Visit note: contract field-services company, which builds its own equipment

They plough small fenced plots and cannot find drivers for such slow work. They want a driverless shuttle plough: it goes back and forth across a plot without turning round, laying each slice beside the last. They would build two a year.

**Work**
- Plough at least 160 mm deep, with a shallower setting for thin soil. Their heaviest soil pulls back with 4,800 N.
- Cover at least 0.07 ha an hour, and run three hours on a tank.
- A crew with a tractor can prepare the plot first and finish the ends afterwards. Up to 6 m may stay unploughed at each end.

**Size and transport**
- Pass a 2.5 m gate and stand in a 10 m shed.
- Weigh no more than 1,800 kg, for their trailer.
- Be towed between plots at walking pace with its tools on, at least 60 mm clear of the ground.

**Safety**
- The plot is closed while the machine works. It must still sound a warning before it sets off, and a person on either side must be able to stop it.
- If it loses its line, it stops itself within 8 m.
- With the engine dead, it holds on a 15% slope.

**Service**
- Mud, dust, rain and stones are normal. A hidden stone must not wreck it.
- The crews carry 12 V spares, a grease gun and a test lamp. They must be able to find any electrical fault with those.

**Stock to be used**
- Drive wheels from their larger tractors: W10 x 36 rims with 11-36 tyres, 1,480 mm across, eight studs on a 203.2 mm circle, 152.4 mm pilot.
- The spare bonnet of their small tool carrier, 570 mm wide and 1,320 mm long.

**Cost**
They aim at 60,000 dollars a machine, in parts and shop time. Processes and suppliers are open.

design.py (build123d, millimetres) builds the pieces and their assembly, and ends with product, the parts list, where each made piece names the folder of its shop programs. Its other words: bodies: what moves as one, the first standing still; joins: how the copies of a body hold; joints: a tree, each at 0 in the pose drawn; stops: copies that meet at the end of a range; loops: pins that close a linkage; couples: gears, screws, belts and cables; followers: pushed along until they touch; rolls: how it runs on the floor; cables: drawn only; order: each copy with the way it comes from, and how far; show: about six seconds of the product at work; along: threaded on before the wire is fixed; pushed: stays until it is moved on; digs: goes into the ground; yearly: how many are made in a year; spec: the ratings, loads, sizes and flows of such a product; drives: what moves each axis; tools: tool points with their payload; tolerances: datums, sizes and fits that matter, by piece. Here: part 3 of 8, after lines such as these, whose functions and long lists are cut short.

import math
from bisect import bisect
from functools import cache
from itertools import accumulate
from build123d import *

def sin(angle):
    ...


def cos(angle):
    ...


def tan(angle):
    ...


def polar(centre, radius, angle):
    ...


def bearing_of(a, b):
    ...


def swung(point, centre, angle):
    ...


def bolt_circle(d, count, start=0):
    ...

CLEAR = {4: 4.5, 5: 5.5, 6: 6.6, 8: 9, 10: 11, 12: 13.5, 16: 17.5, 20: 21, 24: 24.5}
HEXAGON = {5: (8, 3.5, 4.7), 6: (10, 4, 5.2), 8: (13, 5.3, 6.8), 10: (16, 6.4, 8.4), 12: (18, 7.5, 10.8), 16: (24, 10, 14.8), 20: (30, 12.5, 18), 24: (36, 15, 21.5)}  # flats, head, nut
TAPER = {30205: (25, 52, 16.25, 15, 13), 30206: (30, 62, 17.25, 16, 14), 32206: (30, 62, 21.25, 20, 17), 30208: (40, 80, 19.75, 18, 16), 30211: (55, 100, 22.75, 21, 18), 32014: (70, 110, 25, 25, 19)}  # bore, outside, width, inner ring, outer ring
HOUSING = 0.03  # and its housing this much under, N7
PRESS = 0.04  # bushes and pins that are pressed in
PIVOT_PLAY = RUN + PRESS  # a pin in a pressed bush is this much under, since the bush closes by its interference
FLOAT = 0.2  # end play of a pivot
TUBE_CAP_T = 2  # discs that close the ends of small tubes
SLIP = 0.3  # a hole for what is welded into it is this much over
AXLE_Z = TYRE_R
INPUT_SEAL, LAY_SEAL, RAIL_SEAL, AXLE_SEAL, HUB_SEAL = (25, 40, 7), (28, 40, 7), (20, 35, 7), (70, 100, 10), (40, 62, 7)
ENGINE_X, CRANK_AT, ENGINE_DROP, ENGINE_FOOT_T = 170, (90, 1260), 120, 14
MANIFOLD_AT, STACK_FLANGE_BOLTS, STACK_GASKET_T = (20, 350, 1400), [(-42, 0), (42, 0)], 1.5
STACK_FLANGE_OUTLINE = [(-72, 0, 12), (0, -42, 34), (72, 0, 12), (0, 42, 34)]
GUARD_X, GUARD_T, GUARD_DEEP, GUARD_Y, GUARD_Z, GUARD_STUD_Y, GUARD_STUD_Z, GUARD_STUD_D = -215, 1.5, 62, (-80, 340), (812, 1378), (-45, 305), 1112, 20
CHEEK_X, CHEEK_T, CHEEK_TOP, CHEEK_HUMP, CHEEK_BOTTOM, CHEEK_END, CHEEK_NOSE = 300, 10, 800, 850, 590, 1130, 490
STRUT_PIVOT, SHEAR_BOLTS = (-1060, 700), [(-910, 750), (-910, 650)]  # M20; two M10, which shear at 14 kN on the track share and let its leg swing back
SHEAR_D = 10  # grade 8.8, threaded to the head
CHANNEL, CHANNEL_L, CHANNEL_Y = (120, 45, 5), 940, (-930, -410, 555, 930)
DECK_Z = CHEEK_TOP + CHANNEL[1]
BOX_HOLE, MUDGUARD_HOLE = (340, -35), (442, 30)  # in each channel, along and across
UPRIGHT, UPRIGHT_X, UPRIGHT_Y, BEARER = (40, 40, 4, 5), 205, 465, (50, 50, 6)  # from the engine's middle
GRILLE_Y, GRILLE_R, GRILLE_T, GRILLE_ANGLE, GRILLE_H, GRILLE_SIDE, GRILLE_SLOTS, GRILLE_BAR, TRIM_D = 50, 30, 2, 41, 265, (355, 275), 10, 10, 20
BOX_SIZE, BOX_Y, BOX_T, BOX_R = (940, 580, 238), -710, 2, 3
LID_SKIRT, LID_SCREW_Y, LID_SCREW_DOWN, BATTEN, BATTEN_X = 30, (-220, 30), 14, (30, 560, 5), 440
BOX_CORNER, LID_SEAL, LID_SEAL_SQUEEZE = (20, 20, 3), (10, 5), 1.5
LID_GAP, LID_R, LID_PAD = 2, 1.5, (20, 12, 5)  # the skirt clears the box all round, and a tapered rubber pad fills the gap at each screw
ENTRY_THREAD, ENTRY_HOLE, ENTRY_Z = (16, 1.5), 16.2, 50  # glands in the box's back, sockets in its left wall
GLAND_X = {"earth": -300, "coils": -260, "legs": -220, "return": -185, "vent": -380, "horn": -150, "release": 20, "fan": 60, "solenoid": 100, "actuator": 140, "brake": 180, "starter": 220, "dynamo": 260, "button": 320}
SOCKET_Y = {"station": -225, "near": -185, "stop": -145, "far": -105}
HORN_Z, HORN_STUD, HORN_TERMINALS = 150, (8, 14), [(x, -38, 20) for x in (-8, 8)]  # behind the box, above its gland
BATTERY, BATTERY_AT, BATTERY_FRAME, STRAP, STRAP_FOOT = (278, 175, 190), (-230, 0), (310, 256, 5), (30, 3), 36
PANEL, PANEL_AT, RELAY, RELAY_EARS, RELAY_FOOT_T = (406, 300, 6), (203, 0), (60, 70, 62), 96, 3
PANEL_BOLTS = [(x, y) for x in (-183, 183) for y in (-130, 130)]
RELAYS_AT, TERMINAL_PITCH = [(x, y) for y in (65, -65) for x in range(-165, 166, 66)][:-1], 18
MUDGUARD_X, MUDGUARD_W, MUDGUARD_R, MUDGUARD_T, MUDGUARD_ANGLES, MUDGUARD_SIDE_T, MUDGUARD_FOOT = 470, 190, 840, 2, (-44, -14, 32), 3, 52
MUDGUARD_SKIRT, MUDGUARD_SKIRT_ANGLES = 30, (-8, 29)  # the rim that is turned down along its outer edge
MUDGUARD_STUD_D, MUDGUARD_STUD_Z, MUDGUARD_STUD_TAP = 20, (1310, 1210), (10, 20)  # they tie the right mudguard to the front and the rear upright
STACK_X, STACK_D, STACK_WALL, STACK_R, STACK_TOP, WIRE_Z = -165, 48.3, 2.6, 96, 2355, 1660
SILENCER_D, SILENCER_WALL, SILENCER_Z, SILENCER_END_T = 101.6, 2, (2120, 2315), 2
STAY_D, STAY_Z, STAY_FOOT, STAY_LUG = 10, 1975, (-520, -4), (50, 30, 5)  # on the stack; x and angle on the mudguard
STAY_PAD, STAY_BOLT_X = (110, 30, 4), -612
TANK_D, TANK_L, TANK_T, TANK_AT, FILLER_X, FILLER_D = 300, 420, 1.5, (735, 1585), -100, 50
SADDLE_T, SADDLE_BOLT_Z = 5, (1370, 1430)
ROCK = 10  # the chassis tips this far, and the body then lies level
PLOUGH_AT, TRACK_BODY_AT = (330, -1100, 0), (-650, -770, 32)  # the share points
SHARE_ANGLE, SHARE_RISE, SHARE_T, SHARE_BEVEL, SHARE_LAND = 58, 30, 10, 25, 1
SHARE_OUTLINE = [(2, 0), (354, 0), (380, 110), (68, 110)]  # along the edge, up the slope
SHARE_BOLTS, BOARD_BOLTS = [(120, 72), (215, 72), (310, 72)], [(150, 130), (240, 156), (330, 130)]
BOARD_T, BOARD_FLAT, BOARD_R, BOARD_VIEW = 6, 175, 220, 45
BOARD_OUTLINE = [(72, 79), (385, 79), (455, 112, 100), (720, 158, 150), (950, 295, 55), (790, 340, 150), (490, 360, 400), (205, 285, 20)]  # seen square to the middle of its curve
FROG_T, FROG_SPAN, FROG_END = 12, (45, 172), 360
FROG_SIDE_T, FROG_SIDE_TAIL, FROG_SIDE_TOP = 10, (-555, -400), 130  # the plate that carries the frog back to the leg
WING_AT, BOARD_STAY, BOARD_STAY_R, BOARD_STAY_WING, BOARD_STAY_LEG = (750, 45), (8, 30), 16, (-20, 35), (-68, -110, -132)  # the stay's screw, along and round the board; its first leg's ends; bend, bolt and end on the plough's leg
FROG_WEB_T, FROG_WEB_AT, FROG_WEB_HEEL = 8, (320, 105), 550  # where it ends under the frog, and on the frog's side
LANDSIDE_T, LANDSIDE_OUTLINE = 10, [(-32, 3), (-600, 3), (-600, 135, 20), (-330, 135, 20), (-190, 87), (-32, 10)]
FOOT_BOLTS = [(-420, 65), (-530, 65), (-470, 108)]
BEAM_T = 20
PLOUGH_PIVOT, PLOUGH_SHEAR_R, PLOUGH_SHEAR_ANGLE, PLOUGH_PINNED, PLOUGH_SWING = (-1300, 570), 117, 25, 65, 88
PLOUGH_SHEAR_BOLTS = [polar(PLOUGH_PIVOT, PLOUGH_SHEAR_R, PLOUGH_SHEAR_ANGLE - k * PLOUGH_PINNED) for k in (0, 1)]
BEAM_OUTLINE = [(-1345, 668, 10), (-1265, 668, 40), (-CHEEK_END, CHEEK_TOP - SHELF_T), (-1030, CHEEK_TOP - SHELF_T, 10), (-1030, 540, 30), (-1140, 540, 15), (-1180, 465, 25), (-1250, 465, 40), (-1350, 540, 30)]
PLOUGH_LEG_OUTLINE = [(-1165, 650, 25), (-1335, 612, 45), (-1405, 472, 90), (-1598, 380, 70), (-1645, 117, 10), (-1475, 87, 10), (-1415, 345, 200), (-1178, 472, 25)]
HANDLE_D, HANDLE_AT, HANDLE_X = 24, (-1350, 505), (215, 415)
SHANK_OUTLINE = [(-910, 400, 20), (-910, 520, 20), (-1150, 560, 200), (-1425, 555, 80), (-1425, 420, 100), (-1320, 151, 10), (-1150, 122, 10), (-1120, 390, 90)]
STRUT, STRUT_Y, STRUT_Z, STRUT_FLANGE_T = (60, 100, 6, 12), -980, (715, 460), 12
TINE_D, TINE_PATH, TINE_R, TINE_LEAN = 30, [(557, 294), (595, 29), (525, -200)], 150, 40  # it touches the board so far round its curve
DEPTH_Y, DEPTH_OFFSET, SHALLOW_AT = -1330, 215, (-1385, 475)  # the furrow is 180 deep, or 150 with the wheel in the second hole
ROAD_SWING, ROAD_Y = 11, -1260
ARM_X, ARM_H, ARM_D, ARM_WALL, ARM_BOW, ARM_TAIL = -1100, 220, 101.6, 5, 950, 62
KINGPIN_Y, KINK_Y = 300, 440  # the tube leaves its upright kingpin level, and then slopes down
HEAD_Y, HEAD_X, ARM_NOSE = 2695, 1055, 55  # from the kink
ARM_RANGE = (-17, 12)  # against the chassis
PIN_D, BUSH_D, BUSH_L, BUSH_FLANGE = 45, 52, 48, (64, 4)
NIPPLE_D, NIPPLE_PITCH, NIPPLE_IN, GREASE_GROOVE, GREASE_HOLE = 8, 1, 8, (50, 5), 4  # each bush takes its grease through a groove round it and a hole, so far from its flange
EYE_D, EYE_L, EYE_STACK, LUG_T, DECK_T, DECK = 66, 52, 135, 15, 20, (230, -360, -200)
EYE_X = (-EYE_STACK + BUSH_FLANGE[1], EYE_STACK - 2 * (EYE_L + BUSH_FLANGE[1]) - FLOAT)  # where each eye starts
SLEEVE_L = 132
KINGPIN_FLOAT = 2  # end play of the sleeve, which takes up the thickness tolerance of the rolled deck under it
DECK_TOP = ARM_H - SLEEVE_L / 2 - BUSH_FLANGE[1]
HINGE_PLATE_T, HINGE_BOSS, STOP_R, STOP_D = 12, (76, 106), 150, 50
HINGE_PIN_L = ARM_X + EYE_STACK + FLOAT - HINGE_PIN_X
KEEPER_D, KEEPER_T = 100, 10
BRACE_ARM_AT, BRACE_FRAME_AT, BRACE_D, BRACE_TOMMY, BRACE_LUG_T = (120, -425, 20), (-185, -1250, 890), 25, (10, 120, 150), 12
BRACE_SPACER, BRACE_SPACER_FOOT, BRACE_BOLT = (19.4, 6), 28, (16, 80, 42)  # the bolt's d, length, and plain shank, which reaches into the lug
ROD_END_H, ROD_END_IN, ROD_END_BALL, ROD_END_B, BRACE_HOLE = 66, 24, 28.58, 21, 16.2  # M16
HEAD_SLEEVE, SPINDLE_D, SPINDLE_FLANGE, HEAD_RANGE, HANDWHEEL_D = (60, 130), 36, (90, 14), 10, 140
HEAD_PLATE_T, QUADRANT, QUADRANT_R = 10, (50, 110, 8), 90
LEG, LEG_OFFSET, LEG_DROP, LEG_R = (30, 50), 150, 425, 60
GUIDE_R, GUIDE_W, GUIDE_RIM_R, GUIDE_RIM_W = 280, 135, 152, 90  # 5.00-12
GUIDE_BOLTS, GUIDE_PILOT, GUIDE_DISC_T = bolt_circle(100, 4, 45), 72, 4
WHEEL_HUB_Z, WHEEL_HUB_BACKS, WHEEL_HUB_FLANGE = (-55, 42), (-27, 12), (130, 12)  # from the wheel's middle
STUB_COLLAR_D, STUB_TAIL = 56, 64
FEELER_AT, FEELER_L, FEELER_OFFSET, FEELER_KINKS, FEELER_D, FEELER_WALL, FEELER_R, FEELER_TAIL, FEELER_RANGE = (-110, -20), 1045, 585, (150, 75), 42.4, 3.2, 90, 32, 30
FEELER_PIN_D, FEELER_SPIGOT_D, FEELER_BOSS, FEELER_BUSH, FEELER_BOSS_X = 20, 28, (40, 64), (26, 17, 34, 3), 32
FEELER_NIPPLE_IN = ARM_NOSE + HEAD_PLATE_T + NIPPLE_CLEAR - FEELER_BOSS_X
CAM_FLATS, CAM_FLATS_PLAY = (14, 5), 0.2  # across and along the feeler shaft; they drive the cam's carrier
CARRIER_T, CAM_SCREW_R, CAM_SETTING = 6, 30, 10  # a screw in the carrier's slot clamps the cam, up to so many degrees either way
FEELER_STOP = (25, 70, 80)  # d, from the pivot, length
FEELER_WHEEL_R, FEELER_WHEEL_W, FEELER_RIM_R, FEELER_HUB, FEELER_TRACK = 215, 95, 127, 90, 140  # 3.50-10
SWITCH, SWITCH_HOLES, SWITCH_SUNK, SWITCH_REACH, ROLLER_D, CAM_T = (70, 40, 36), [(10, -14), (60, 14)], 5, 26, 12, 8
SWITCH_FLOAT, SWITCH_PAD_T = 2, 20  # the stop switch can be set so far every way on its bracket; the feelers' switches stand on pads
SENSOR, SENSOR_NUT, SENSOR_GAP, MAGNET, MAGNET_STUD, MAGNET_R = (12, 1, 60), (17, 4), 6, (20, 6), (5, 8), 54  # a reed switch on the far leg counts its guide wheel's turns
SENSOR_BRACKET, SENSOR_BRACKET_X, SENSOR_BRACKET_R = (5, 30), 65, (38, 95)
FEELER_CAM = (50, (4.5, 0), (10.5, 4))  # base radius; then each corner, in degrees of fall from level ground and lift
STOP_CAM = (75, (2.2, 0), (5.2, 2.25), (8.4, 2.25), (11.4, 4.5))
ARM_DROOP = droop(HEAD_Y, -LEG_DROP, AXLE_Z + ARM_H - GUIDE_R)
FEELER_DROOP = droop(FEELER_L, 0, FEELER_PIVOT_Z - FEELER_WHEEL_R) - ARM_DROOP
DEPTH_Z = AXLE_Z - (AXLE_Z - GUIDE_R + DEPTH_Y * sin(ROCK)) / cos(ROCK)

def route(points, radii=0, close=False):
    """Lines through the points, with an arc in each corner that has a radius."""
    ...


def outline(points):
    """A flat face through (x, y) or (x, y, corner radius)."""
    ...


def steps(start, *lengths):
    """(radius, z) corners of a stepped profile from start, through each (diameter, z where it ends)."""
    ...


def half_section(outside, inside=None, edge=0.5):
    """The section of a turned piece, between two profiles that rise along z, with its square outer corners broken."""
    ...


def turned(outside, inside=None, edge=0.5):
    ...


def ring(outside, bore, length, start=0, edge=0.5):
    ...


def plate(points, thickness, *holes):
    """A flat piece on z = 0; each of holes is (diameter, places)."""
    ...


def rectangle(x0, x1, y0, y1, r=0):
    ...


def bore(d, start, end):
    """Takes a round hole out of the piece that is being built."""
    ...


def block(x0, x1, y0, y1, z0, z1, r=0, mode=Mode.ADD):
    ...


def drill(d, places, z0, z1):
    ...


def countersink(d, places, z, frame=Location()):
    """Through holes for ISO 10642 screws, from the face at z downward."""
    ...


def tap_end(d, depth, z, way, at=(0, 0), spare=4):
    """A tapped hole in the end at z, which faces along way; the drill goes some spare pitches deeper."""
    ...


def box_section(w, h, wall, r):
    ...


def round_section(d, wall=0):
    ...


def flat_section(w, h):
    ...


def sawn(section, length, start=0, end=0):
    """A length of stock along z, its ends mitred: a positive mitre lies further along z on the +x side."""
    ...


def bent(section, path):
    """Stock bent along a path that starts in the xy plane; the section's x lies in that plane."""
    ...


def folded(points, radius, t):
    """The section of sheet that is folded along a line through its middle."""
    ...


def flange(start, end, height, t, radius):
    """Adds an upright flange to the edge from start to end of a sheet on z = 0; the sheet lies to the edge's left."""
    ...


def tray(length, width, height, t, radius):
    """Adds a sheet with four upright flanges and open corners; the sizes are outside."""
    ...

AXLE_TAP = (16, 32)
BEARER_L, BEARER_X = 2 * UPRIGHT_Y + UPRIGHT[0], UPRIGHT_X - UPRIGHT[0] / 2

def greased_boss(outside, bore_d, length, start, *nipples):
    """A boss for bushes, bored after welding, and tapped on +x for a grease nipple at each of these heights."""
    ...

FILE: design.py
def grille_line(radius, side):
    """The V of the grille in plan, radius out from its nose's centre, with straight sides of that length."""
    x, y = radius * cos(GRILLE_ANGLE) + side * sin(GRILLE_ANGLE), GRILLE_Y - radius * sin(GRILLE_ANGLE) + side * cos(GRILLE_ANGLE)
    return [(-x, y), (0, GRILLE_Y - radius / sin(GRILLE_ANGLE)), (x, y)]


@cache
def make_grille():
    top, bottom = GRILLE_SIDE
    with BuildPart() as grille:
        extrude(folded(grille_line(GRILLE_R + GRILLE_T / 2, top), GRILLE_R, GRILLE_T), GRILLE_H, dir=(0, 0, -1))
        face = Plane((*polar((0, GRILLE_Y), GRILLE_R, -GRILLE_ANGLE), 0), x_dir=(sin(GRILLE_ANGLE), cos(GRILLE_ANGLE), 0), z_dir=(cos(GRILLE_ANGLE), -sin(GRILLE_ANGLE), 0))
        along = lambda k, z: 8 + (top + (top - bottom) * z / GRILLE_H - 14) * k / GRILLE_SLOTS
        high, low = -TRIM_D - 4, TRIM_D + 4 - GRILLE_H
        cuts = [[(along(k, z) if first else along(k + 1, z) - GRILLE_BAR, z, 3) for first, z in ((1, high), (0, high), (0, low), (1, low))] for k in range(GRILLE_SLOTS)]
        cuts.append([(top, 0), (top + 1, 0), (top + 1, -GRILLE_H), (bottom, -GRILLE_H)])
        slots = extrude([face * outline(cut) for cut in cuts], GRILLE_T + 1, both=True, mode=Mode.PRIVATE)
        add([slots, mirror(slots, Plane.YZ, mode=Mode.PRIVATE)], mode=Mode.SUBTRACT)
    return grille.part


def trim_path(side):
    radius = GRILLE_R + GRILLE_T + TRIM_D / 2
    return route(grille_line(radius, side), radius)


@cache
def make_upper_trim():
    return bent(round_section(TRIM_D), trim_path(GRILLE_SIDE[0]))


@cache
def make_lower_trim():
    return bent(round_section(TRIM_D), trim_path(GRILLE_SIDE[1]))


BOX_BOLTS = [(side * BOX_HOLE[0], y + BOX_HOLE[1] - BOX_Y) for y in CHANNEL_Y[:2] for side in (-1, 1)]
STRAP_BOLTS = [(BATTERY_AT[0], BATTERY_AT[1] + side * (BATTERY[1] / 2 + STRAP_FOOT - 12)) for side in (-1, 1)]
LID_SCREW_Z, LID_SCREW_PILOT = BOX_SIZE[2] + BOX_T - LID_SCREW_DOWN, 3.8


@cache
def make_box():
    length, width, height = BOX_SIZE
    with BuildPart() as box:
        tray(length, width, height, BOX_T, BOX_R)
        drill(CLEAR[10], BOX_BOLTS, 0, BOX_T)
        drill(CLEAR[8], STRAP_BOLTS, 0, BOX_T)
        drill(CLEAR[6], [(PANEL_AT[0] + x, PANEL_AT[1] + y) for x, y in PANEL_BOLTS], 0, BOX_T)
        for x in GLAND_X.values():
            bore(ENTRY_HOLE, (x, 0, ENTRY_Z), (x, width, ENTRY_Z))
        for y in SOCKET_Y.values():
            bore(ENTRY_HOLE, (0, y, ENTRY_Z), (-length, y, ENTRY_Z))
        bore(CLEAR[8], *((GLAND_X["horn"], y, HORN_Z) for y in (0, width)))
        for y in LID_SCREW_Y:
            bore(LID_SCREW_PILOT, (-length, y, LID_SCREW_Z), (length, y, LID_SCREW_Z))
    return box.part


@cache
def make_box_corner():
    """Seam-welded inside each corner of the box; the bend relief under it stays open as a drain."""
    w, h, wall = BOX_CORNER
    return sawn(outline([(0, 0), (w, 0), (w, wall), (wall, wall), (wall, h), (0, h)]), BOX_SIZE[2] - BOX_T - BOX_R)


LID_TOP = BOX_SIZE[2] + LID_SEAL[1] - LID_SEAL_SQUEEZE + BOX_T
LID_SIZE = [v + 2 * (BOX_T + LID_GAP) for v in BOX_SIZE[:2]]


@cache
def make_lid():
    with BuildPart() as lid:
        tray(*LID_SIZE, LID_SKIRT, BOX_T, LID_R)
        for y in LID_SCREW_Y:
            bore(CLEAR[6], (-LID_SIZE[0], -y, LID_TOP - LID_SCREW_Z), (LID_SIZE[0], -y, LID_TOP - LID_SCREW_Z))
    return lid.part


@cache
def make_batten():
    return sawn(flat_section(BATTEN[0], BATTEN[2]), BATTEN[1])


@cache
def make_battery_frame():
    with BuildPart() as frame:
        with BuildSketch():
            RectangleRounded(*BATTERY_FRAME[:2], 15)
            RectangleRounded(BATTERY[0] + SLIP, BATTERY[1] + SLIP, 5, mode=Mode.SUBTRACT)
        extrude(amount=BATTERY_FRAME[2])
        drill(CLEAR[8], [(0, y - BATTERY_AT[1]) for _, y in STRAP_BOLTS], 0, BATTERY_FRAME[2])
    return frame.part


def strap_path():
    y, low, top = BATTERY[1] / 2 + STRAP[1] + 3, STRAP[1] / 2, BATTERY[2] - BATTERY_FRAME[2] + STRAP[1] / 2
    return route([(0, *p) for p in ((-y - STRAP_FOOT, low), (-y, low), (-y, top), (y, top), (y, low), (y + STRAP_FOOT, low))], 1.5 * STRAP[1])


@cache
def make_battery_strap():
    with BuildPart() as strap:
        sweep(Plane(strap_path() @ 0, x_dir=(1, 0, 0), z_dir=(0, 1, 0)) * flat_section(*STRAP), strap_path())
        drill(CLEAR[8], [(0, y - BATTERY_AT[1]) for _, y in STRAP_BOLTS], 0, STRAP[1])
    return strap.part


RELAY_SCREWS = [(x, y + side * RELAY_EARS / 2) for x, y in RELAYS_AT for side in (-1, 1)]


@cache
def make_relay_panel():
    return plate(rectangle(-PANEL[0] / 2, PANEL[0] / 2, -PANEL[1] / 2, PANEL[1] / 2, 8), PANEL[2], (6, PANEL_BOLTS), (5, RELAY_SCREWS))


def on_mudguard(angle, radius=MUDGUARD_R):
    """(y, z) of the point so many degrees behind the top of the mudguard."""
    return radius * sin(angle), AXLE_Z + radius * cos(angle)


MUDGUARD_BOLT_Y = [y + MUDGUARD_HOLE[1] for y in CHANNEL_Y[1:3]]
MUDGUARD_STUD_X = ENGINE_X + UPRIGHT_X + UPRIGHT[0] / 2
MUDGUARD_STUD_L = MUDGUARD_X - MUDGUARD_STUD_X
MUDGUARD_STUDS_AT = [(CRANK_AT[0] + y, z) for y, z in zip((-UPRIGHT_Y, UPRIGHT_Y), MUDGUARD_STUD_Z)]


def mudguard_side(side):
    """The upright plate in the xy plane, its foot folded toward the machine's middle."""
    front, _, rear = MUDGUARD_ANGLES
    t, (y0, y1) = MUDGUARD_SIDE_T, (MUDGUARD_BOLT_Y[0] - 30, MUDGUARD_BOLT_Y[1] + 30)
    foot = DECK_Z + 2 * t
    with BuildPart() as sheet:
        with BuildSketch():
            with BuildLine():
                Polyline(on_mudguard(rear), (y1, 1150), (y1, foot), (y0, foot), (y0, 1120), on_mudguard(front))
                ThreePointArc(on_mudguard(front), on_mudguard(0), on_mudguard(rear))
            make_face()
        extrude(amount=t, dir=(0, 0, 1))
        flange((y0, foot), (y1, foot), MUDGUARD_FOOT, t, t)
        for y in MUDGUARD_BOLT_Y:
            bore(CLEAR[10], (y, DECK_Z, MUDGUARD_X + t - MUDGUARD_HOLE[0]), (y, foot, MUDGUARD_X + t - MUDGUARD_HOLE[0]))
        if side > 0:
            drill(CLEAR[10], MUDGUARD_STUDS_AT, 0, t)
            mirror(about=Plane.XY, mode=Mode.REPLACE)
    return sheet.part


@cache
def make_left_mudguard_side():
    return mudguard_side(-1)


@cache
def make_right_mudguard_side():
    return mudguard_side(1)


@cache
def make_mudguard_stud():
    with BuildPart() as stud:
        add(ring(MUDGUARD_STUD_D, 0, MUDGUARD_STUD_L))
        tap_end(*MUDGUARD_STUD_TAP, MUDGUARD_STUD_L, 1)
    return stud.part


def mudguard(side):
    """A rolled sheet about z, whose front edge runs back toward the tyre."""
    front, corner, rear = MUDGUARD_ANGLES
    with BuildPart() as sheet:
        skin = Face.extrude(Edge.make_three_point_arc(*(on_mudguard(a) for a in (front - 1, 0, rear + 1))), (0, 0, MUDGUARD_W + 2)).moved(Pos(0, 0, -1))
        y = [on_mudguard(a)[0] for a in (front, corner, rear)]
        plan = Plane.XZ * outline([(y[0], 0), (y[0], 15), (y[1], MUDGUARD_W, 200), (y[2], MUDGUARD_W, 30), (y[2], 0)])
        skin = (skin & Solid.extrude(plan, (0, 2000, 0))).faces()[0]
        thicken(skin, MUDGUARD_T, normal_override=Vector(0, 1, 0))
        if side < 0:
            bore(CLEAR[8], *((*on_mudguard(STAY_FOOT[1], MUDGUARD_R + out), -STAY_BOLT_X - MUDGUARD_X) for out in (-5, 5)))
            mirror(about=Plane.XY, mode=Mode.REPLACE)
    return sheet.part


@cache
def make_left_mudguard():
    return mudguard(-1)


@cache
def make_right_mudguard():
    return mudguard(1)


@cache
def make_mudguard_skirt():
    (front, rear), low = MUDGUARD_SKIRT_ANGLES, MUDGUARD_R - MUDGUARD_SKIRT
    top, bottom = [on_mudguard(a) for a in (front, 0, rear)], [on_mudguard(a, low) for a in (rear, 0, front / 2)]
    with BuildPart() as skirt:
        with BuildSketch():
            with BuildLine():
                ThreePointArc(*top)
                Line(top[-1], bottom[0])
                ThreePointArc(*bottom)
                Line(bottom[-1], top[0])
            make_face()
        extrude(amount=MUDGUARD_T, dir=(0, 0, 1))
    return skirt.part


GUARD_R = 2


@cache
def make_belt_guard():
    (y0, y1), (z0, z1), inset = GUARD_Y, GUARD_Z, GUARD_R + GUARD_T
    with BuildPart() as guard:
        extrude(outline([(y0 + inset, z0, 10), (y1 - inset, z0, 10), (y1 - inset, z1 - inset), (y0 + inset, z1 - inset)]), GUARD_T)
        for a, b in (((y1 - inset, z0 + 30), (y1 - inset, z1 - inset - 1)), ((y1 - inset - 1, z1 - inset), (y0 + inset + 1, z1 - inset)), ((y0 + inset, z1 - inset - 1), (y0 + inset, z0 + 30))):
            flange(a, b, GUARD_DEEP, GUARD_T, GUARD_R)
        drill(CLEAR[8], [(y, GUARD_STUD_Z) for y in GUARD_STUD_Y], 0, GUARD_T)
    return guard.part


GUARD_STUD_L, GUARD_STUD_TAP = ENGINE_X - BEARER_X - GUARD_X - GUARD_T, (8, 18)


@cache
def make_guard_stud():
    with BuildPart() as stud:
        add(ring(GUARD_STUD_D, 0, GUARD_STUD_L))
        tap_end(*GUARD_STUD_TAP, 0, -1)
        tap_end(*GUARD_STUD_TAP, GUARD_STUD_L, 1)
    return stud.part


def stack_path():
    return route([(MANIFOLD_AT[0] - STACK_GASKET_T - 3, MANIFOLD_AT[2]), (STACK_X, MANIFOLD_AT[2]), (STACK_X, SILENCER_Z[0] + 70)], STACK_R)


@cache
def make_stack():
    return bent(round_section(STACK_D, STACK_WALL), stack_path())


STACK_FLANGE_T = 8

@cache
def make_stack_flange():
    return plate(STACK_FLANGE_OUTLINE, STACK_FLANGE_T, (STACK_D + SLIP, [(0, 0)]), (CLEAR[8], STACK_FLANGE_BOLTS))


@cache
def make_silencer():
    return sawn(round_section(SILENCER_D, SILENCER_WALL), SILENCER_Z[1] - SILENCER_Z[0] - 2 * SILENCER_END_T)


@cache
def make_silencer_end():
    return ring(SILENCER_D - SILENCER_WALL, STACK_D + SLIP, SILENCER_END_T, edge=0)


TAIL_PIPE_L = 100


@cache
def make_tail_pipe():
    return sawn(round_section(STACK_D, STACK_WALL), TAIL_PIPE_L)


def stay_path():
    """From the mudguard's crown up to the lug on the stack."""
    y, z = on_mudguard(STAY_FOOT[1], MUDGUARD_R + MUDGUARD_T + STAY_PAD[2] + STAY_D / 2)
    top = [(STACK_X - STACK_D / 2 - x, MANIFOLD_AT[1] - (STAY_LUG[2] + STAY_D) / 2, STAY_Z) for x in (STAY_LUG[0] + 5, 8)]
    return route([(STAY_FOOT[0] - 70, y, z), (STAY_FOOT[0], y, z), *top], 20)


@cache
def make_stay_lug():
    long, high, t = STAY_LUG
    return plate([(0, -high / 2), (0, high / 2), (-long, high / 3, 6), (-long, -high / 3, 6)], t)


@cache
def make_stack_stay():
    return bent(round_section(STAY_D), stay_path())


@cache
def make_stay_pad():
    long, wide, t = STAY_PAD
    return plate(rectangle(STAY_FOOT[0] - long, STAY_FOOT[0], -wide / 2, wide / 2, 5), t, (CLEAR[8], [(STAY_BOLT_X, 0)]))


TAP_D = 12


@cache
def make_tank_shell():
    with BuildPart() as shell:
        add(ring(TANK_D, TANK_D - 2 * TANK_T, TANK_L, -TANK_L / 2, 0))
        bore(FILLER_D, (0, 0, FILLER_X), (0, TANK_D, FILLER_X))
        bore(TAP_D + SLIP, (0, 0, 0), (0, -TANK_D, 0))
    return shell.part


@cache
def make_tank_end():
    return ring(TANK_D - TANK_T, 0, TANK_T, edge=0)


@cache
def make_tank_saddle():
    y = CRANK_AT[0] + UPRIGHT_Y
    with BuildPart() as saddle:
        add(plate([(y - 18, SADDLE_BOLT_Z[0] - 20, 8), (y + 60, SADDLE_BOLT_Z[0] - 20, 40), (TANK_AT[0] + 110, TANK_AT[1] - 150, 20), (TANK_AT[0] + 110, TANK_AT[1] - 80), (TANK_AT[0] - 100, TANK_AT[1] - 80),
                   (TANK_AT[0] - 125, SADDLE_BOLT_Z[1] + 22, 20), (y - 18, SADDLE_BOLT_Z[1] + 22, 8)], SADDLE_T, (CLEAR[8], [(y, z) for z in SADDLE_BOLT_Z])))
        drill(TANK_D, [TANK_AT], 0, SADDLE_T)
    return saddle.part


# ================================================================ plough bodies
# A body's own frame has its origin at the share point, the land toward +x, and the tail toward -y.
EDGE_WAY, REAR_WAY = Vector(-sin(SHARE_ANGLE), -cos(SHARE_ANGLE), 0), Vector(cos(SHARE_ANGLE), -sin(SHARE_ANGLE), 0)
SLOPE = Plane((0, 0, 0), x_dir=EDGE_WAY, z_dir=Vector(0, 0, cos(SHARE_RISE)) - REAR_WAY * sin(SHARE_RISE))


def share(hand):
    with BuildPart() as blade:
        extrude(outline(SHARE_OUTLINE), SHARE_T)
        split(bisect_by=Plane((0, 0, SHARE_LAND), z_dir=(0, -sin(SHARE_BEVEL), cos(SHARE_BEVEL))), keep=Keep.BOTTOM)
        countersink(10, SHARE_BOLTS, SHARE_T)
        if hand < 0:
            mirror(about=Plane.XZ, mode=Mode.REPLACE)
    return blade.part


@cache
def make_near_share():
    return share(1)


@cache
def make_far_share():
    return share(-1)


WING = Pos(WING_AT[0], BOARD_FLAT, BOARD_R) * Rot(WING_AT[1], 0, 0) * Pos(0, 0, -BOARD_R)  # on the board's back, at the stay's screw


def mouldboard(hand, holes=True):
    """Flat where it is bolted to the frog."""
    centre = (BOARD_FLAT, BOARD_R)
    view = Plane((0, 0, 0), x_dir=(1, 0, 0), z_dir=(0, -sin(BOARD_VIEW), cos(BOARD_VIEW)))
    reach = Solid.extrude(view.offset(-400) * outline(BOARD_OUTLINE), view.z_dir * 800)
    with BuildPart() as board:
        for line in (Edge.make_line((0, 0, 0), (0, BOARD_FLAT, 0)), Edge.make_three_point_arc(*((0, *polar(centre, BOARD_R, a)) for a in (-90, -40, 10)))):
            thicken((Face.extrude(line, (1000, 0, 0)) & reach).faces()[0], BOARD_T, normal_override=view.z_dir)
        if holes:
            countersink(8, BOARD_BOLTS, BOARD_T)
            countersink(8, [(0, 0)], BOARD_T, WING)
        if hand < 0:
            mirror(about=Plane.XZ, mode=Mode.REPLACE)
    return board.part


@cache
def make_near_mouldboard():
    return mouldboard(1)


@cache
def make_far_mouldboard():
    return mouldboard(-1)


@cache
def make_frog():
    """Carries share and mouldboard; the landside's nose rests on its slanted edge."""
    edge = lambda v: (LANDSIDE_T + cos(SHARE_ANGLE) * (v * cos(SHARE_RISE) + FROG_T * sin(SHARE_RISE))) / sin(SHARE_ANGLE)
    low, high = FROG_SPAN
    return plate([(edge(low), low), (FROG_END - 20, low, 10), (FROG_END, high, 10), (edge(high), high)], FROG_T, (10, SHARE_BOLTS), (8, BOARD_BOLTS))


FROG_WEB_TIP = SLOPE.from_local_coords((*FROG_WEB_AT, -FROG_T))
LEG_BACK = -LANDSIDE_T - BEAM_T  # the leg's furrow side
FROG_SIDE_X = LEG_BACK - FROG_SIDE_T


@cache
def make_frog_side():
    """Welded under the frog and bolted to the leg; with the web it takes the draught, so the landside is only a wearing plate."""
    toe, crest = ((p + EDGE_WAY * ((FROG_SIDE_X - p.X) / EDGE_WAY.X)) for p in (SLOPE.from_local_coords((0, v, -FROG_T)) for v in FROG_SPAN))
    tail, shoulder = FROG_SIDE_TAIL
    return plate([(toe.Y, toe.Z), (tail, toe.Z, 10), (tail, FROG_SIDE_TOP, 30), (shoulder, FROG_SIDE_TOP, 30), (crest.Y, crest.Z)], FROG_SIDE_T, (CLEAR[12], FOOT_BOLTS))


@cache
def make_frog_web():
    """Lies level between the frog and its side, and takes the furrow slice's side thrust."""
    x, y, _ = FROG_WEB_TIP
    return plate([(FROG_SIDE_X, y - (x - FROG_SIDE_X) / tan(SHARE_ANGLE)), (x, y, 10), (FROG_SIDE_X, -FROG_WEB_HEEL)], FROG_WEB_T)


WING_BACK = -Plane(Location(SLOPE) * WING).z_dir
STAY_PLANE = Plane((Location(SLOPE) * WING).position, x_dir=(1, 0, 0), z_dir=Vector(1, 0, 0).cross(WING_BACK))  # square to both the wing and the leg
STAY_REACH = LEG_BACK - STAY_PLANE.origin.X
STAY_BOLT_AT = tuple(STAY_PLANE.from_local_coords((0, BOARD_STAY_LEG[1], 0)))[1:]


def board_stay_path():
    lean, t = math.degrees(math.asin(WING_BACK.X)), BOARD_STAY[0]
    wing = [polar(polar((0, 0), t / 2, 90 - lean), along, -lean) for along in BOARD_STAY_WING]
    return route([*wing, *((STAY_REACH - t / 2, y) for y in BOARD_STAY_LEG[::2])], BOARD_STAY_R)


@cache
def make_board_stay():
    with BuildPart() as stay:
        add(bent(flat_section(*BOARD_STAY), board_stay_path()))
        bore(CLEAR[8], (0, 0, 0), Vector(0, 0, BOARD_STAY[0]).cross(board_stay_path() % 0))
        bore(CLEAR[10], *((STAY_REACH - x, BOARD_STAY_LEG[1], 0) for x in (0, BOARD_STAY[0])))
    return stay.part


def landside(hand):
    with BuildPart() as side:
        extrude(outline(LANDSIDE_OUTLINE), LANDSIDE_T)
        countersink(12, FOOT_BOLTS, LANDSIDE_T)
        if hand < 0:
            mirror(about=Plane.XZ, mode=Mode.REPLACE)
    return side.part


@cache
def make_near_landside():
    return landside(1)


@cache
def make_far_landside():
    return landside(-1)


def foot_holes(point):
    """The holes in a leg for the body and its stay, given the body's share point."""
    tipped = lambda y, z: (point[1] + y * cos(ROCK) + z * sin(ROCK), point[2] - y * sin(ROCK) + z * cos(ROCK))
    return (CLEAR[12], [tipped(*p) for p in FOOT_BOLTS]), (CLEAR[10], [tipped(*STAY_BOLT_AT)])


PLOUGH_HOLES = (CLEAR[20], [PLOUGH_PIVOT]), (CLEAR[SHEAR_D], PLOUGH_SHEAR_BOLTS)


@cache
def make_beam():
    """Its horn stops the leg's handle."""
    handle = swung(HANDLE_AT, PLOUGH_PIVOT, -PLOUGH_SWING)
    angle = bearing_of(PLOUGH_PIVOT, handle)
    touch = polar(handle, HANDLE_D / 2, angle - 90)
    return plate([*BEAM_OUTLINE, (*polar(touch, -22, angle), 5), (*polar(touch, 15, angle), 3)], BEAM_T, *PLOUGH_HOLES)


@cache
def make_plough_leg():
    return plate(PLOUGH_LEG_OUTLINE, BEAM_T, *PLOUGH_HOLES, *foot_holes(PLOUGH_AT), (HANDLE_D + SLIP, [HANDLE_AT]))


def handle_path():
    return route([(HANDLE_X[0], 0), (HANDLE_X[1], 0), (HANDLE_X[1], -130)], 40)


@cache
def make_beam_handle():
    return bent(round_section(HANDLE_D), handle_path())


@cache
def make_shank():
    return plate(SHANK_OUTLINE, BEAM_T, *foot_holes(TRACK_BODY_AT), (CLEAR[24], [(DEPTH_Y, DEPTH_Z), SHALLOW_AT, swung((ROAD_Y, GUIDE_R), STRUT_PIVOT, -ROAD_SWING)]))


SHANK_X = TRACK_BODY_AT[0] - LANDSIDE_T
STRUT_X = -CHEEK_X - CHEEK_T - STRUT_FLANGE_T
STRUT_ANGLE = bearing_of((SHANK_X, STRUT_Z[1]), (STRUT_X, STRUT_Z[0]))


@cache
def make_strut():
    return sawn(box_section(*STRUT), (STRUT_X - SHANK_X) / cos(STRUT_ANGLE), STRUT_ANGLE, STRUT_ANGLE)


@cache
def make_strut_flange():
    return plate([(-885, 615, 25), (-885, 775, 25), (-1035, 775, 30), (-1100, 730, 20), (-1100, 670, 20), (-1000, 615, 30)], STRUT_FLANGE_T, (CLEAR[20], [STRUT_PIVOT]), (CLEAR[SHEAR_D], SHEAR_BOLTS))


def tine_path():
    return route(TINE_PATH, TINE_R)


@cache
def make_tine():
    return bent(round_section(TINE_D), tine_path())


# ================================================================ guide arms
@cache
def make_hinge_pin():
    with BuildPart() as pin:
        revolve(half_section(steps(-12, (BUSH_FLANGE[0], 0), (PIN_D - PIVOT_PLAY, HINGE_PIN_L)), edge=1), Axis.Z)
        tap_end(*AXLE_TAP, HINGE_PIN_L, 1)
    return pin.part


@cache
def make_keeper():
    return ring(KEEPER_D, CLEAR[16], KEEPER_T, edge=0)


@cache
def make_hinge_bush():
    (groove_d, wide), seat, end = GREASE_GROOVE, BUSH_D + PRESS, BUSH_FLANGE[1] - BUSH_L
    with BuildPart() as bush:
        revolve(half_section(steps(end, (seat, -NIPPLE_IN - wide / 2), (groove_d, wide / 2 - NIPPLE_IN), (seat, 0), BUSH_FLANGE), steps(end, (PIN_D, BUSH_FLANGE[1]))), Axis.Z)
        bore(GREASE_HOLE, (0, 0, -NIPPLE_IN), (BUSH_D, 0, -NIPPLE_IN))
    return bush.part


@cache
def make_knuckle_eye():
    return greased_boss(EYE_D, BUSH_D, EYE_L, -EYE_L, -NIPPLE_IN)


@cache
def make_knuckle_lug():
    """Its two horns meet the stop bar at the ends of the arm's range."""
    under, (_, front, rear) = DECK_TOP - DECK_T, DECK
    horns = []
    for angle, side in ((90 + ARM_RANGE[0], -1), (90 + ARM_RANGE[1], 1)):
        touch = polar(polar((0, 0), STOP_R, angle), STOP_D / 2, angle + side * 90)
        horns.append([polar(touch, r, angle) for r in (-30, 20)])
    (low, tip), (inner, outer) = horns
    return plate([(-50, -52, 30), (55, -52, 45), (*polar(tip, 35, -20), 15), (*tip, 3), (*low, 5), (*inner, 5), (*outer, 3), (outer[0] - 45, outer[1] - 8, 10), (rear + 25, under, 10), (front + 10, under), (front + 10, under - 25, 10)],
                 LUG_T, (EYE_D + SLIP, [(0, 0)]))


@cache
def make_knuckle_deck():
    return plate(rectangle(-DECK[0] / 2, DECK[0] / 2, DECK[1], DECK[2], 10), DECK_T, (PIN_D + SLIP, [(0, -KINGPIN_Y)]))


KINGPIN_L = SLEEVE_L + 2 * BUSH_FLANGE[1] + KINGPIN_FLOAT
KINGPIN_THREAD = (24, KINGPIN_L + 5, KINGPIN_L + 40)


@cache
def make_kingpin():
    return turned(steps(-DECK_T - 10, (PIN_D + 16, -DECK_T), (PIN_D - PIVOT_PLAY, KINGPIN_L), (24, KINGPIN_THREAD[2])), edge=1)


ARM = Pos(ARM_X, -KINK_Y, AXLE_Z + ARM_H) * Rot(ARM_DROOP, 0, 0)


def arm_frames(hand):
    """Where the root sleeve and the head sleeve pass through the tube; hand is -1 for the far arm."""
    return Rot(-hand * ARM_DROOP, 0, 0) * Pos(0, hand * (KINK_Y - KINGPIN_Y), 0), Pos(HEAD_X, -hand * HEAD_Y, 0)


def arm_path(hand):
    root, head = arm_frames(hand)
    return route([(root * Pos(0, hand * ARM_TAIL, 0)).position, (0, 0, 0), (0, -hand * HEAD_Y, 0), (head * Pos(ARM_NOSE, 0, 0)).position], ARM_BOW)


def main_arm(hand):
    with BuildPart() as arm:
        add(bent(round_section(ARM_D, ARM_WALL), arm_path(hand)))
        for frame, d in zip(arm_frames(hand), (EYE_D, HEAD_SLEEVE[0])):
            bore(d + SLIP, *((frame * Pos(0, 0, z)).position for z in (-ARM_D, ARM_D)))
    return arm.part


@cache
def make_near_main_arm():
    return main_arm(1)


@cache
def make_far_main_arm():
    return main_arm(-1)


ARM_CABLE_AT, ARM_CAP_T = (36, 0), 2
CABLE_GROMMET = (12, 8, 16)


@cache
def make_arm_cap():
    with BuildPart() as cap:
        add(ring(ARM_D - ARM_WALL, 0, ARM_CAP_T, edge=0))
        drill(CABLE_GROMMET[0], [ARM_CABLE_AT], 0, ARM_CAP_T)
    return cap.part


@cache
def make_root_sleeve():
    return greased_boss(EYE_D, BUSH_D, SLEEVE_L, -SLEEVE_L / 2, NIPPLE_IN - SLEEVE_L / 2, SLEEVE_L / 2 - NIPPLE_IN)


@cache
def make_head_sleeve():
    return ring(HEAD_SLEEVE[0], SPINDLE_D, HEAD_SLEEVE[1], -HEAD_SLEEVE[1] / 2, 1)


FEELER_STOP_ANGLE = FEELER_RANGE + math.degrees(math.asin((FEELER_D + FEELER_STOP[0]) / 2 / FEELER_STOP[1]))
FEELER_STOPS = [polar(FEELER_AT, FEELER_STOP[1], 180 + FEELER_DROOP + side * FEELER_STOP_ANGLE) for side in (-1, 1)]
FEELER_SWITCH_AT = (FEELER_AT[0] + FEELER_CAM[0] + SWITCH_REACH, FEELER_AT[1])
HEAD_CABLE_AT, GLAND_THREAD = (24, 22), (12, 1.5)


@cache
def make_head_plate():
    """Closes the arm's tip and carries the feeler; the notch limits the leg's swivel."""
    notch = LEG[1] / 2 / cos(HEAD_RANGE) + (ARM_NOSE + HEAD_PLATE_T) * tan(HEAD_RANGE)
    return plate([(62, 60, 40), (-60, 60, 40), (-195, 48, 20), (-195, -5, 20), (-155, -118, 20), (-notch, -118, 3), (-notch, -74, 3), (notch, -74, 3), (notch, -118, 3), (62, -118, 8)], HEAD_PLATE_T,
                 (FEELER_BOSS[0] + SLIP, [FEELER_AT]), (FEELER_STOP[0] + SLIP, FEELER_STOPS), (GLAND_THREAD[0], [HEAD_CABLE_AT]), (5, [(FEELER_SWITCH_AT[0] + y, FEELER_SWITCH_AT[1] + z) for y, z in SWITCH_HOLES]))


@cache
def make_quadrant():
    """Lies on the leg, whose bolt clamps it at the angle that is set."""
    (long, wide, t), root = QUADRANT, ARM_NOSE + HEAD_PLATE_T
    with BuildPart() as quadrant:
        with BuildSketch():
            add(outline([(root, -wide / 2), (root + long, -wide / 2, 25), (root + long, wide / 2, 25), (root, wide / 2)]))
            SlotArc(Edge.make_three_point_arc(*(polar((0, 0), QUADRANT_R, way * (HEAD_RANGE + 2)) for way in (-1, 0, 1))), CLEAR[16], mode=Mode.SUBTRACT)
        extrude(amount=t)
    return quadrant.part


@cache
def make_feeler_boss():
    return greased_boss(FEELER_BOSS[0], FEELER_BUSH[0], FEELER_BOSS[1], 0, FEELER_NIPPLE_IN)


@cache
def make_feeler_bush():
    d, length, flange_d, flange_t = FEELER_BUSH
    return turned(steps(flange_t - length, (d + PRESS, 0), (flange_d, flange_t)), steps(flange_t - length, (FEELER_PIN_D, flange_t)))


@cache
def make_feeler_stop():
    return sawn(round_section(FEELER_STOP[0]), FEELER_STOP[2] + 6)


SPINDLE_THREAD = (20, HEAD_SLEEVE[1] / 2, HEAD_SLEEVE[1] / 2 + 38)


@cache
def make_spindle():
    low = -HEAD_SLEEVE[1] / 2
    return turned(steps(low - SPINDLE_FLANGE[1], (SPINDLE_FLANGE[0], low), (SPINDLE_D - 0.1, -low - 5), (SPINDLE_THREAD[0], SPINDLE_THREAD[2])), edge=1)


LEG_TOP = -HEAD_SLEEVE[1] / 2 - SPINDLE_FLANGE[1] - LEG[0] / 2


def leg_path():
    return route([(-35, LEG_TOP), (LEG_OFFSET + LEG[0] / 2, LEG_TOP), (LEG_OFFSET + LEG[0] / 2, -LEG_DROP - 40)], LEG_R)


@cache
def make_guide_leg():
    with BuildPart() as leg:
        add(bent(flat_section(*LEG), leg_path()))
        bore(CLEAR[24], (LEG_OFFSET, -LEG_DROP, 0), (LEG_OFFSET + LEG[0], -LEG_DROP, 0))
        bore(CLEAR[16], *((QUADRANT_R, LEG_TOP + way * LEG[0] / 2, 0) for way in (-1, 1)))
    return leg.part


def sensor_bracket_path():
    low, high = (r - LEG_DROP for r in SENSOR_BRACKET_R)
    return route([(LEG_OFFSET, high), (SENSOR_BRACKET_X, high), (SENSOR_BRACKET_X, low)], 2 * SENSOR_BRACKET[0])


@cache
def make_sensor_bracket():
    with BuildPart() as bracket:
        add(bent(flat_section(*SENSOR_BRACKET), sensor_bracket_path()))
        bore(SENSOR[0] + 0.5, *((SENSOR_BRACKET_X + way * SENSOR_BRACKET[0], MAGNET_R - LEG_DROP, 0) for way in (-1, 1)))
    return bracket.part


HUB_RING_Z = (WHEEL_HUB_BACKS[0] - TAPER[30206][2], WHEEL_HUB_BACKS[1] + TAPER[30206][2])
STUB_END = HUB_RING_Z[1] + 30


def stub_threads(offset):
    return [(24, -offset - STUB_TAIL, -offset - 14), (20, HUB_RING_Z[1] + 2, STUB_END)]


def stub_axle(offset):
    """z = 0 is the wheel's middle; the collar bears on the leg, offset behind it."""
    return turned(steps(-offset - STUB_TAIL, (24, -offset), (STUB_COLLAR_D, WHEEL_HUB_Z[0] - 4), (HUB_SEAL[0], HUB_RING_Z[0]), (TAPER[30206][0] - 0.01, HUB_RING_Z[1] - 2), (20, STUB_END)), edge=1)


@cache
def make_guide_stub():
    return stub_axle(LEG_OFFSET)


@cache
def make_depth_stub():
    return stub_axle(DEPTH_OFFSET)


@cache
def make_wheel_hub():
    seat = TAPER[30206][1] - HOUSING
    with BuildPart() as hub:
        revolve(half_section(steps(WHEEL_HUB_Z[0], (GUIDE_PILOT + 6, -WHEEL_HUB_FLANGE[1]), (WHEEL_HUB_FLANGE[0], 0), (GUIDE_PILOT - 0.2, WHEEL_HUB_Z[1])),
                             steps(WHEEL_HUB_Z[0], (seat, WHEEL_HUB_BACKS[0]), (seat - 10, WHEEL_HUB_BACKS[1]), (seat, WHEEL_HUB_Z[1]))), Axis.Z)
        drill(12, GUIDE_BOLTS, -WHEEL_HUB_FLANGE[1], 0)
        drill(MAGNET_STUD[0], [(MAGNET_R, 0)], -WHEEL_HUB_FLANGE[1], 0)
    return hub.part


FEELER_HOLES = [(0, 0), (FEELER_OFFSET, -FEELER_L)]


def feeler_path():
    return route([(0, FEELER_TAIL), (0, -FEELER_KINKS[0]), (FEELER_OFFSET, FEELER_KINKS[1] - FEELER_L), (FEELER_OFFSET, -FEELER_L - FEELER_TAIL)], FEELER_R)


@cache
def make_feeler_arm():
    with BuildPart() as arm:
        add(bent(round_section(FEELER_D, FEELER_WALL), feeler_path()))
        for x, y in FEELER_HOLES:
            bore(FEELER_SPIGOT_D + SLIP, (x - 23, y, 0), (x + 23, y, 0))
    return arm.part


@cache
def make_feeler_cap():
    return ring(FEELER_D - FEELER_WALL, 0, TUBE_CAP_T, edge=0)


CAM_X = FEELER_BOSS_X + FEELER_BOSS[1] + FEELER_BUSH[3] + FLOAT
CARRIER_X = CAM_X + CAM_T
FEELER_SHAFT_THREAD = (12, CARRIER_X + CARRIER_T + 1, CARRIER_X + CARRIER_T + 20)
FEELER_HUB_X = FEELER_TRACK - FEELER_HUB / 2
FEELER_STUB_THREAD = (16, FEELER_HUB_X + FEELER_HUB + 2.5, FEELER_HUB_X + FEELER_HUB + 26)


@cache
def make_feeler_shaft():
    flats, long = CAM_FLATS
    with BuildPart() as shaft:
        revolve(half_section(steps(-27, (FEELER_SPIGOT_D, FEELER_BOSS_X - FEELER_BUSH[3] - FLOAT), (FEELER_PIN_D - PIVOT_PLAY, CARRIER_X + long), (12, FEELER_SHAFT_THREAD[2]))), Axis.Z)
        for side in (-1, 1):
            block(-FEELER_PIN_D, FEELER_PIN_D, *sorted((side * flats / 2, side * FEELER_PIN_D)), CARRIER_X, CARRIER_X + long, mode=Mode.SUBTRACT)
    return shaft.part


@cache
def make_feeler_stub():
    return turned(steps(-27, (FEELER_SPIGOT_D, FEELER_HUB_X), (FEELER_PIN_D - 0.04, FEELER_HUB_X + FEELER_HUB - 1), (16, FEELER_STUB_THREAD[2])))


def cam(size, hole_d, hub, before, after):
    """A sector whose rim lies under the roller at 0 degrees, and lifts it further round."""
    radius, *corners = size
    corners = [(-before, 0), *corners, (after, corners[-1][1])]
    at = lambda angle, lift: polar((0, 0), radius + lift, angle)
    back = [polar((0, 0), hub, angle) for angle in (110, 180, 250)]
    with BuildPart() as sector:
        with BuildSketch():
            with BuildLine():
                for (a, low), (b, high) in zip(corners, corners[1:]):
                    if low == high:
                        ThreePointArc(at(a, low), at((a + b) / 2, low), at(b, low))
                    else:
                        Line(at(a, low), at(b, high))
                Line(at(*corners[-1]), back[0])
                ThreePointArc(*back)
                Line(back[-1], at(*corners[0]))
            make_face()
            Circle(hole_d / 2, mode=Mode.SUBTRACT)
        extrude(amount=CAM_T, dir=(0, 0, 1))
    return sector.part


@cache
def make_feeler_cam():
    with BuildPart() as sector:
        add(cam(FEELER_CAM, FEELER_PIN_D, CAM_SCREW_R + 10, FEELER_RANGE + 10, FEELER_RANGE + 10))
        drill(6, [(-CAM_SCREW_R, 0)], 0, CAM_T)
    return sector.part


@cache
def make_cam_carrier():
    with BuildPart() as carrier:
        with BuildSketch():
            add(outline(rectangle(-CAM_SCREW_R - 10, 17, -16, 16, 10)))
            SlotArc(Edge.make_three_point_arc(*(polar((0, 0), CAM_SCREW_R, 180 + way * CAM_SETTING) for way in (-1, 0, 1))), CLEAR[6], mode=Mode.SUBTRACT)
        extrude(amount=CARRIER_T)
        with BuildSketch():
            Circle((FEELER_PIN_D + CAM_FLATS_PLAY) / 2)
            Rectangle(2 * FEELER_PIN_D, CAM_FLATS[0] + CAM_FLATS_PLAY, mode=Mode.INTERSECT)
        extrude(amount=CARRIER_T, mode=Mode.SUBTRACT)
    return carrier.part


@cache
def make_switch_pad():
    return plate(rectangle(0, SWITCH[0], -SWITCH[1] / 2, SWITCH[1] / 2, 3), SWITCH_PAD_T, (CLEAR[5], SWITCH_HOLES))


@cache
def make_stop_cam():
    return cam(STOP_CAM, BUSH_D + 2, EYE_D / 2 + 5, 2 * ARM_RANGE[1] + 6, 6 - 2 * ARM_RANGE[0])


STOP_CAM_X = -EYE_X[1]
STOP_SWITCH_X = STOP_CAM_X + CAM_T / 2 + SWITCH[2] / 2
STOP_SWITCH_Y = -STOP_CAM[0] - SWITCH_REACH
BRACKET_T = 5


@cache
def make_switch_bracket():
    under = DECK_TOP - DECK_T
    with BuildPart() as bracket:
        with BuildSketch():
            add(outline([(STOP_SWITCH_Y + 2, 26, 5), (STOP_SWITCH_Y + 2, -26, 5), (STOP_SWITCH_Y - 85, -26, 15), (DECK[2] - 55, under), (DECK[2] - 5, under), (STOP_SWITCH_Y - 60, 26, 20)]))
            with Locations(*((STOP_SWITCH_Y - y, z) for y, z in SWITCH_HOLES)):
                Circle(5 / 2 + SWITCH_FLOAT, mode=Mode.SUBTRACT)
        extrude(amount=BRACKET_T)
    return bracket.part


BRACE_ENDS = [(ARM * Pos(BRACE_ARM_AT)).position, Vector(BRACE_FRAME_AT)]
BRACE_WAY = (BRACE_ENDS[1] - BRACE_ENDS[0]).normalized()
BRACE_L = (BRACE_ENDS[1] - BRACE_ENDS[0]).length - 2 * (ROD_END_H - ROD_END_IN)
BRACE_TAP = (16, 36)
BRACE_TURN = bearing_of((0, 0), (BRACE_WAY.X, BRACE_WAY.Y))
BRACE_FRAMES = [Pos(end) * Rot(0, 0, BRACE_TURN) * Location(Plane.XZ) for end in BRACE_ENDS]  # z along each end's bolt
BRACE_BACK = ROD_END_B / 2 + BRACE_SPACER[1]  # from the ball's centre to its lug


@cache
def make_brace():
    # Both ends have right-hand threads, so its length is set by half turns of an unbolted rod end
    with BuildPart() as brace:
        add(ring(BRACE_D, 0, BRACE_L, edge=1))
        tap_end(*BRACE_TAP, 0, -1)
        tap_end(*BRACE_TAP, BRACE_L, 1)
        bore(BRACE_TOMMY[0], (-20, 0, BRACE_L - BRACE_TOMMY[2]), (20, 0, BRACE_L - BRACE_TOMMY[2]))
    return brace.part


@cache
def make_brace_spacer():
    """A cone from the ball's face, at z = 0, to a wide foot."""
    d, high = BRACE_SPACER
    return turned([(d / 2, 0), (BRACE_SPACER_FOOT / 2, high - 1), (BRACE_SPACER_FOOT / 2, high)], steps(0, (BRACE_HOLE, high)), 0.3)


@cache
def make_frame_lug():
    foot = CHEEK_TOP - BRACE_FRAME_AT[2]
    return plate([(-24, foot), (50, foot), (22, 24, 20), (-24, 24, 20)], BRACE_LUG_T, (BRACE_HOLE, [(0, 0)]))


@cache
def make_arm_lug():
    """Its hollow edge sits on the main arm, which crosses it at a slant."""
    x, _, z = BRACE_ARM_AT
    arm = BRACE_FRAMES[0].inverse() * ARM * Solid.make_cylinder(ARM_D / 2 + 0.1, 600, Plane((0, BRACE_ARM_AT[1] - 300, 0), z_dir=(0, 1, 0)))
    with BuildPart() as lug:
        add(plate([(24, 24, 20), (20 - x, 72 - z, 20), (5 - x, 6 - z), (45 - x, -z - 25), (68 - x, -z - 25, 5), (24, -24, 20)], BRACE_LUG_T, (BRACE_HOLE, [(0, 0)])))
        for depth in (BRACE_BACK, BRACE_BACK + BRACE_LUG_T / 2, BRACE_BACK + BRACE_LUG_T):
            extrude(Pos(0, 0, -depth) * section(arm, Plane.XY.offset(depth), mode=Mode.PRIVATE), BRACE_LUG_T, both=True, mode=Mode.SUBTRACT)
    return lug.part

# ================================================================ bought parts
def hexagon(d, z0, z1):
    flats = HEXAGON[d][0]
    with BuildPart() as head:
        with BuildSketch(Plane.XY.offset(z0)):
            RegularPolygon(flats / 2, 6, major_radius=False)
        extrude(amount=z1 - z0)
        revolve(half_section([(0.6 * flats, z0), (0.6 * flats, z1 - 0.07 * flats), (0.48 * flats, z1)], edge=0), Axis.Z, mode=Mode.INTERSECT)
    return head.part


def shank_of(d, length, top=0):
    return turned([(d / 2 - 0.6, -length), (d / 2, 0.6 - length), (d / 2, top)], edge=0)


@cache
def make_bolt(d, length):
    with BuildPart() as bolt:
        add([hexagon(d, 0, HEXAGON[d][1]), shank_of(d, length)])
    return bolt.part


def socket(flats, z0, z1):
    extrude(Pos(0, 0, z0) * outline(bolt_circle(flats / cos(30), 6)), z1 - z0, mode=Mode.SUBTRACT)


@cache
def make_cap_screw(d, length):
    with BuildPart() as screw:
        add([ring(1.5 * d + 1, 0, d), shank_of(d, length)])
        socket(0.8 * d, 0.45 * d, d)
    return screw.part


@cache
def make_countersunk_screw(d, length):
    with BuildPart() as screw:
        revolve(half_section([(0.4 * d, -length), (d / 2, 0.1 * d - length), (d / 2, -0.62 * d), (1.12 * d, 0)], edge=0), Axis.Z)
        socket(0.6 * d, -0.44 * d, 0)
    return screw.part


@cache
def make_tapping_screw():
    with BuildPart() as screw:
        revolve(half_section([(0.6, -13), (2.4, -10), (2.4, 0), (4.75, 0), (4.75, 2), (3, 3.6)], edge=0), Axis.Z)
        block(-5, 5, -0.6, 0.6, 2, 4, mode=Mode.SUBTRACT)
    return screw.part


@cache
def make_nut(d, height=None, nylon=False):
    flats, _, high = HEXAGON[d]
    with BuildPart() as nut:
        add(hexagon(d, 0, height or high))
        if nylon:
            revolve(half_section([(0.47 * flats, high), (0.4 * flats, high + 0.3 * d)], edge=0), Axis.Z)
        drill(d, [(0, 0)], 0, 2 * d)
    return nut.part
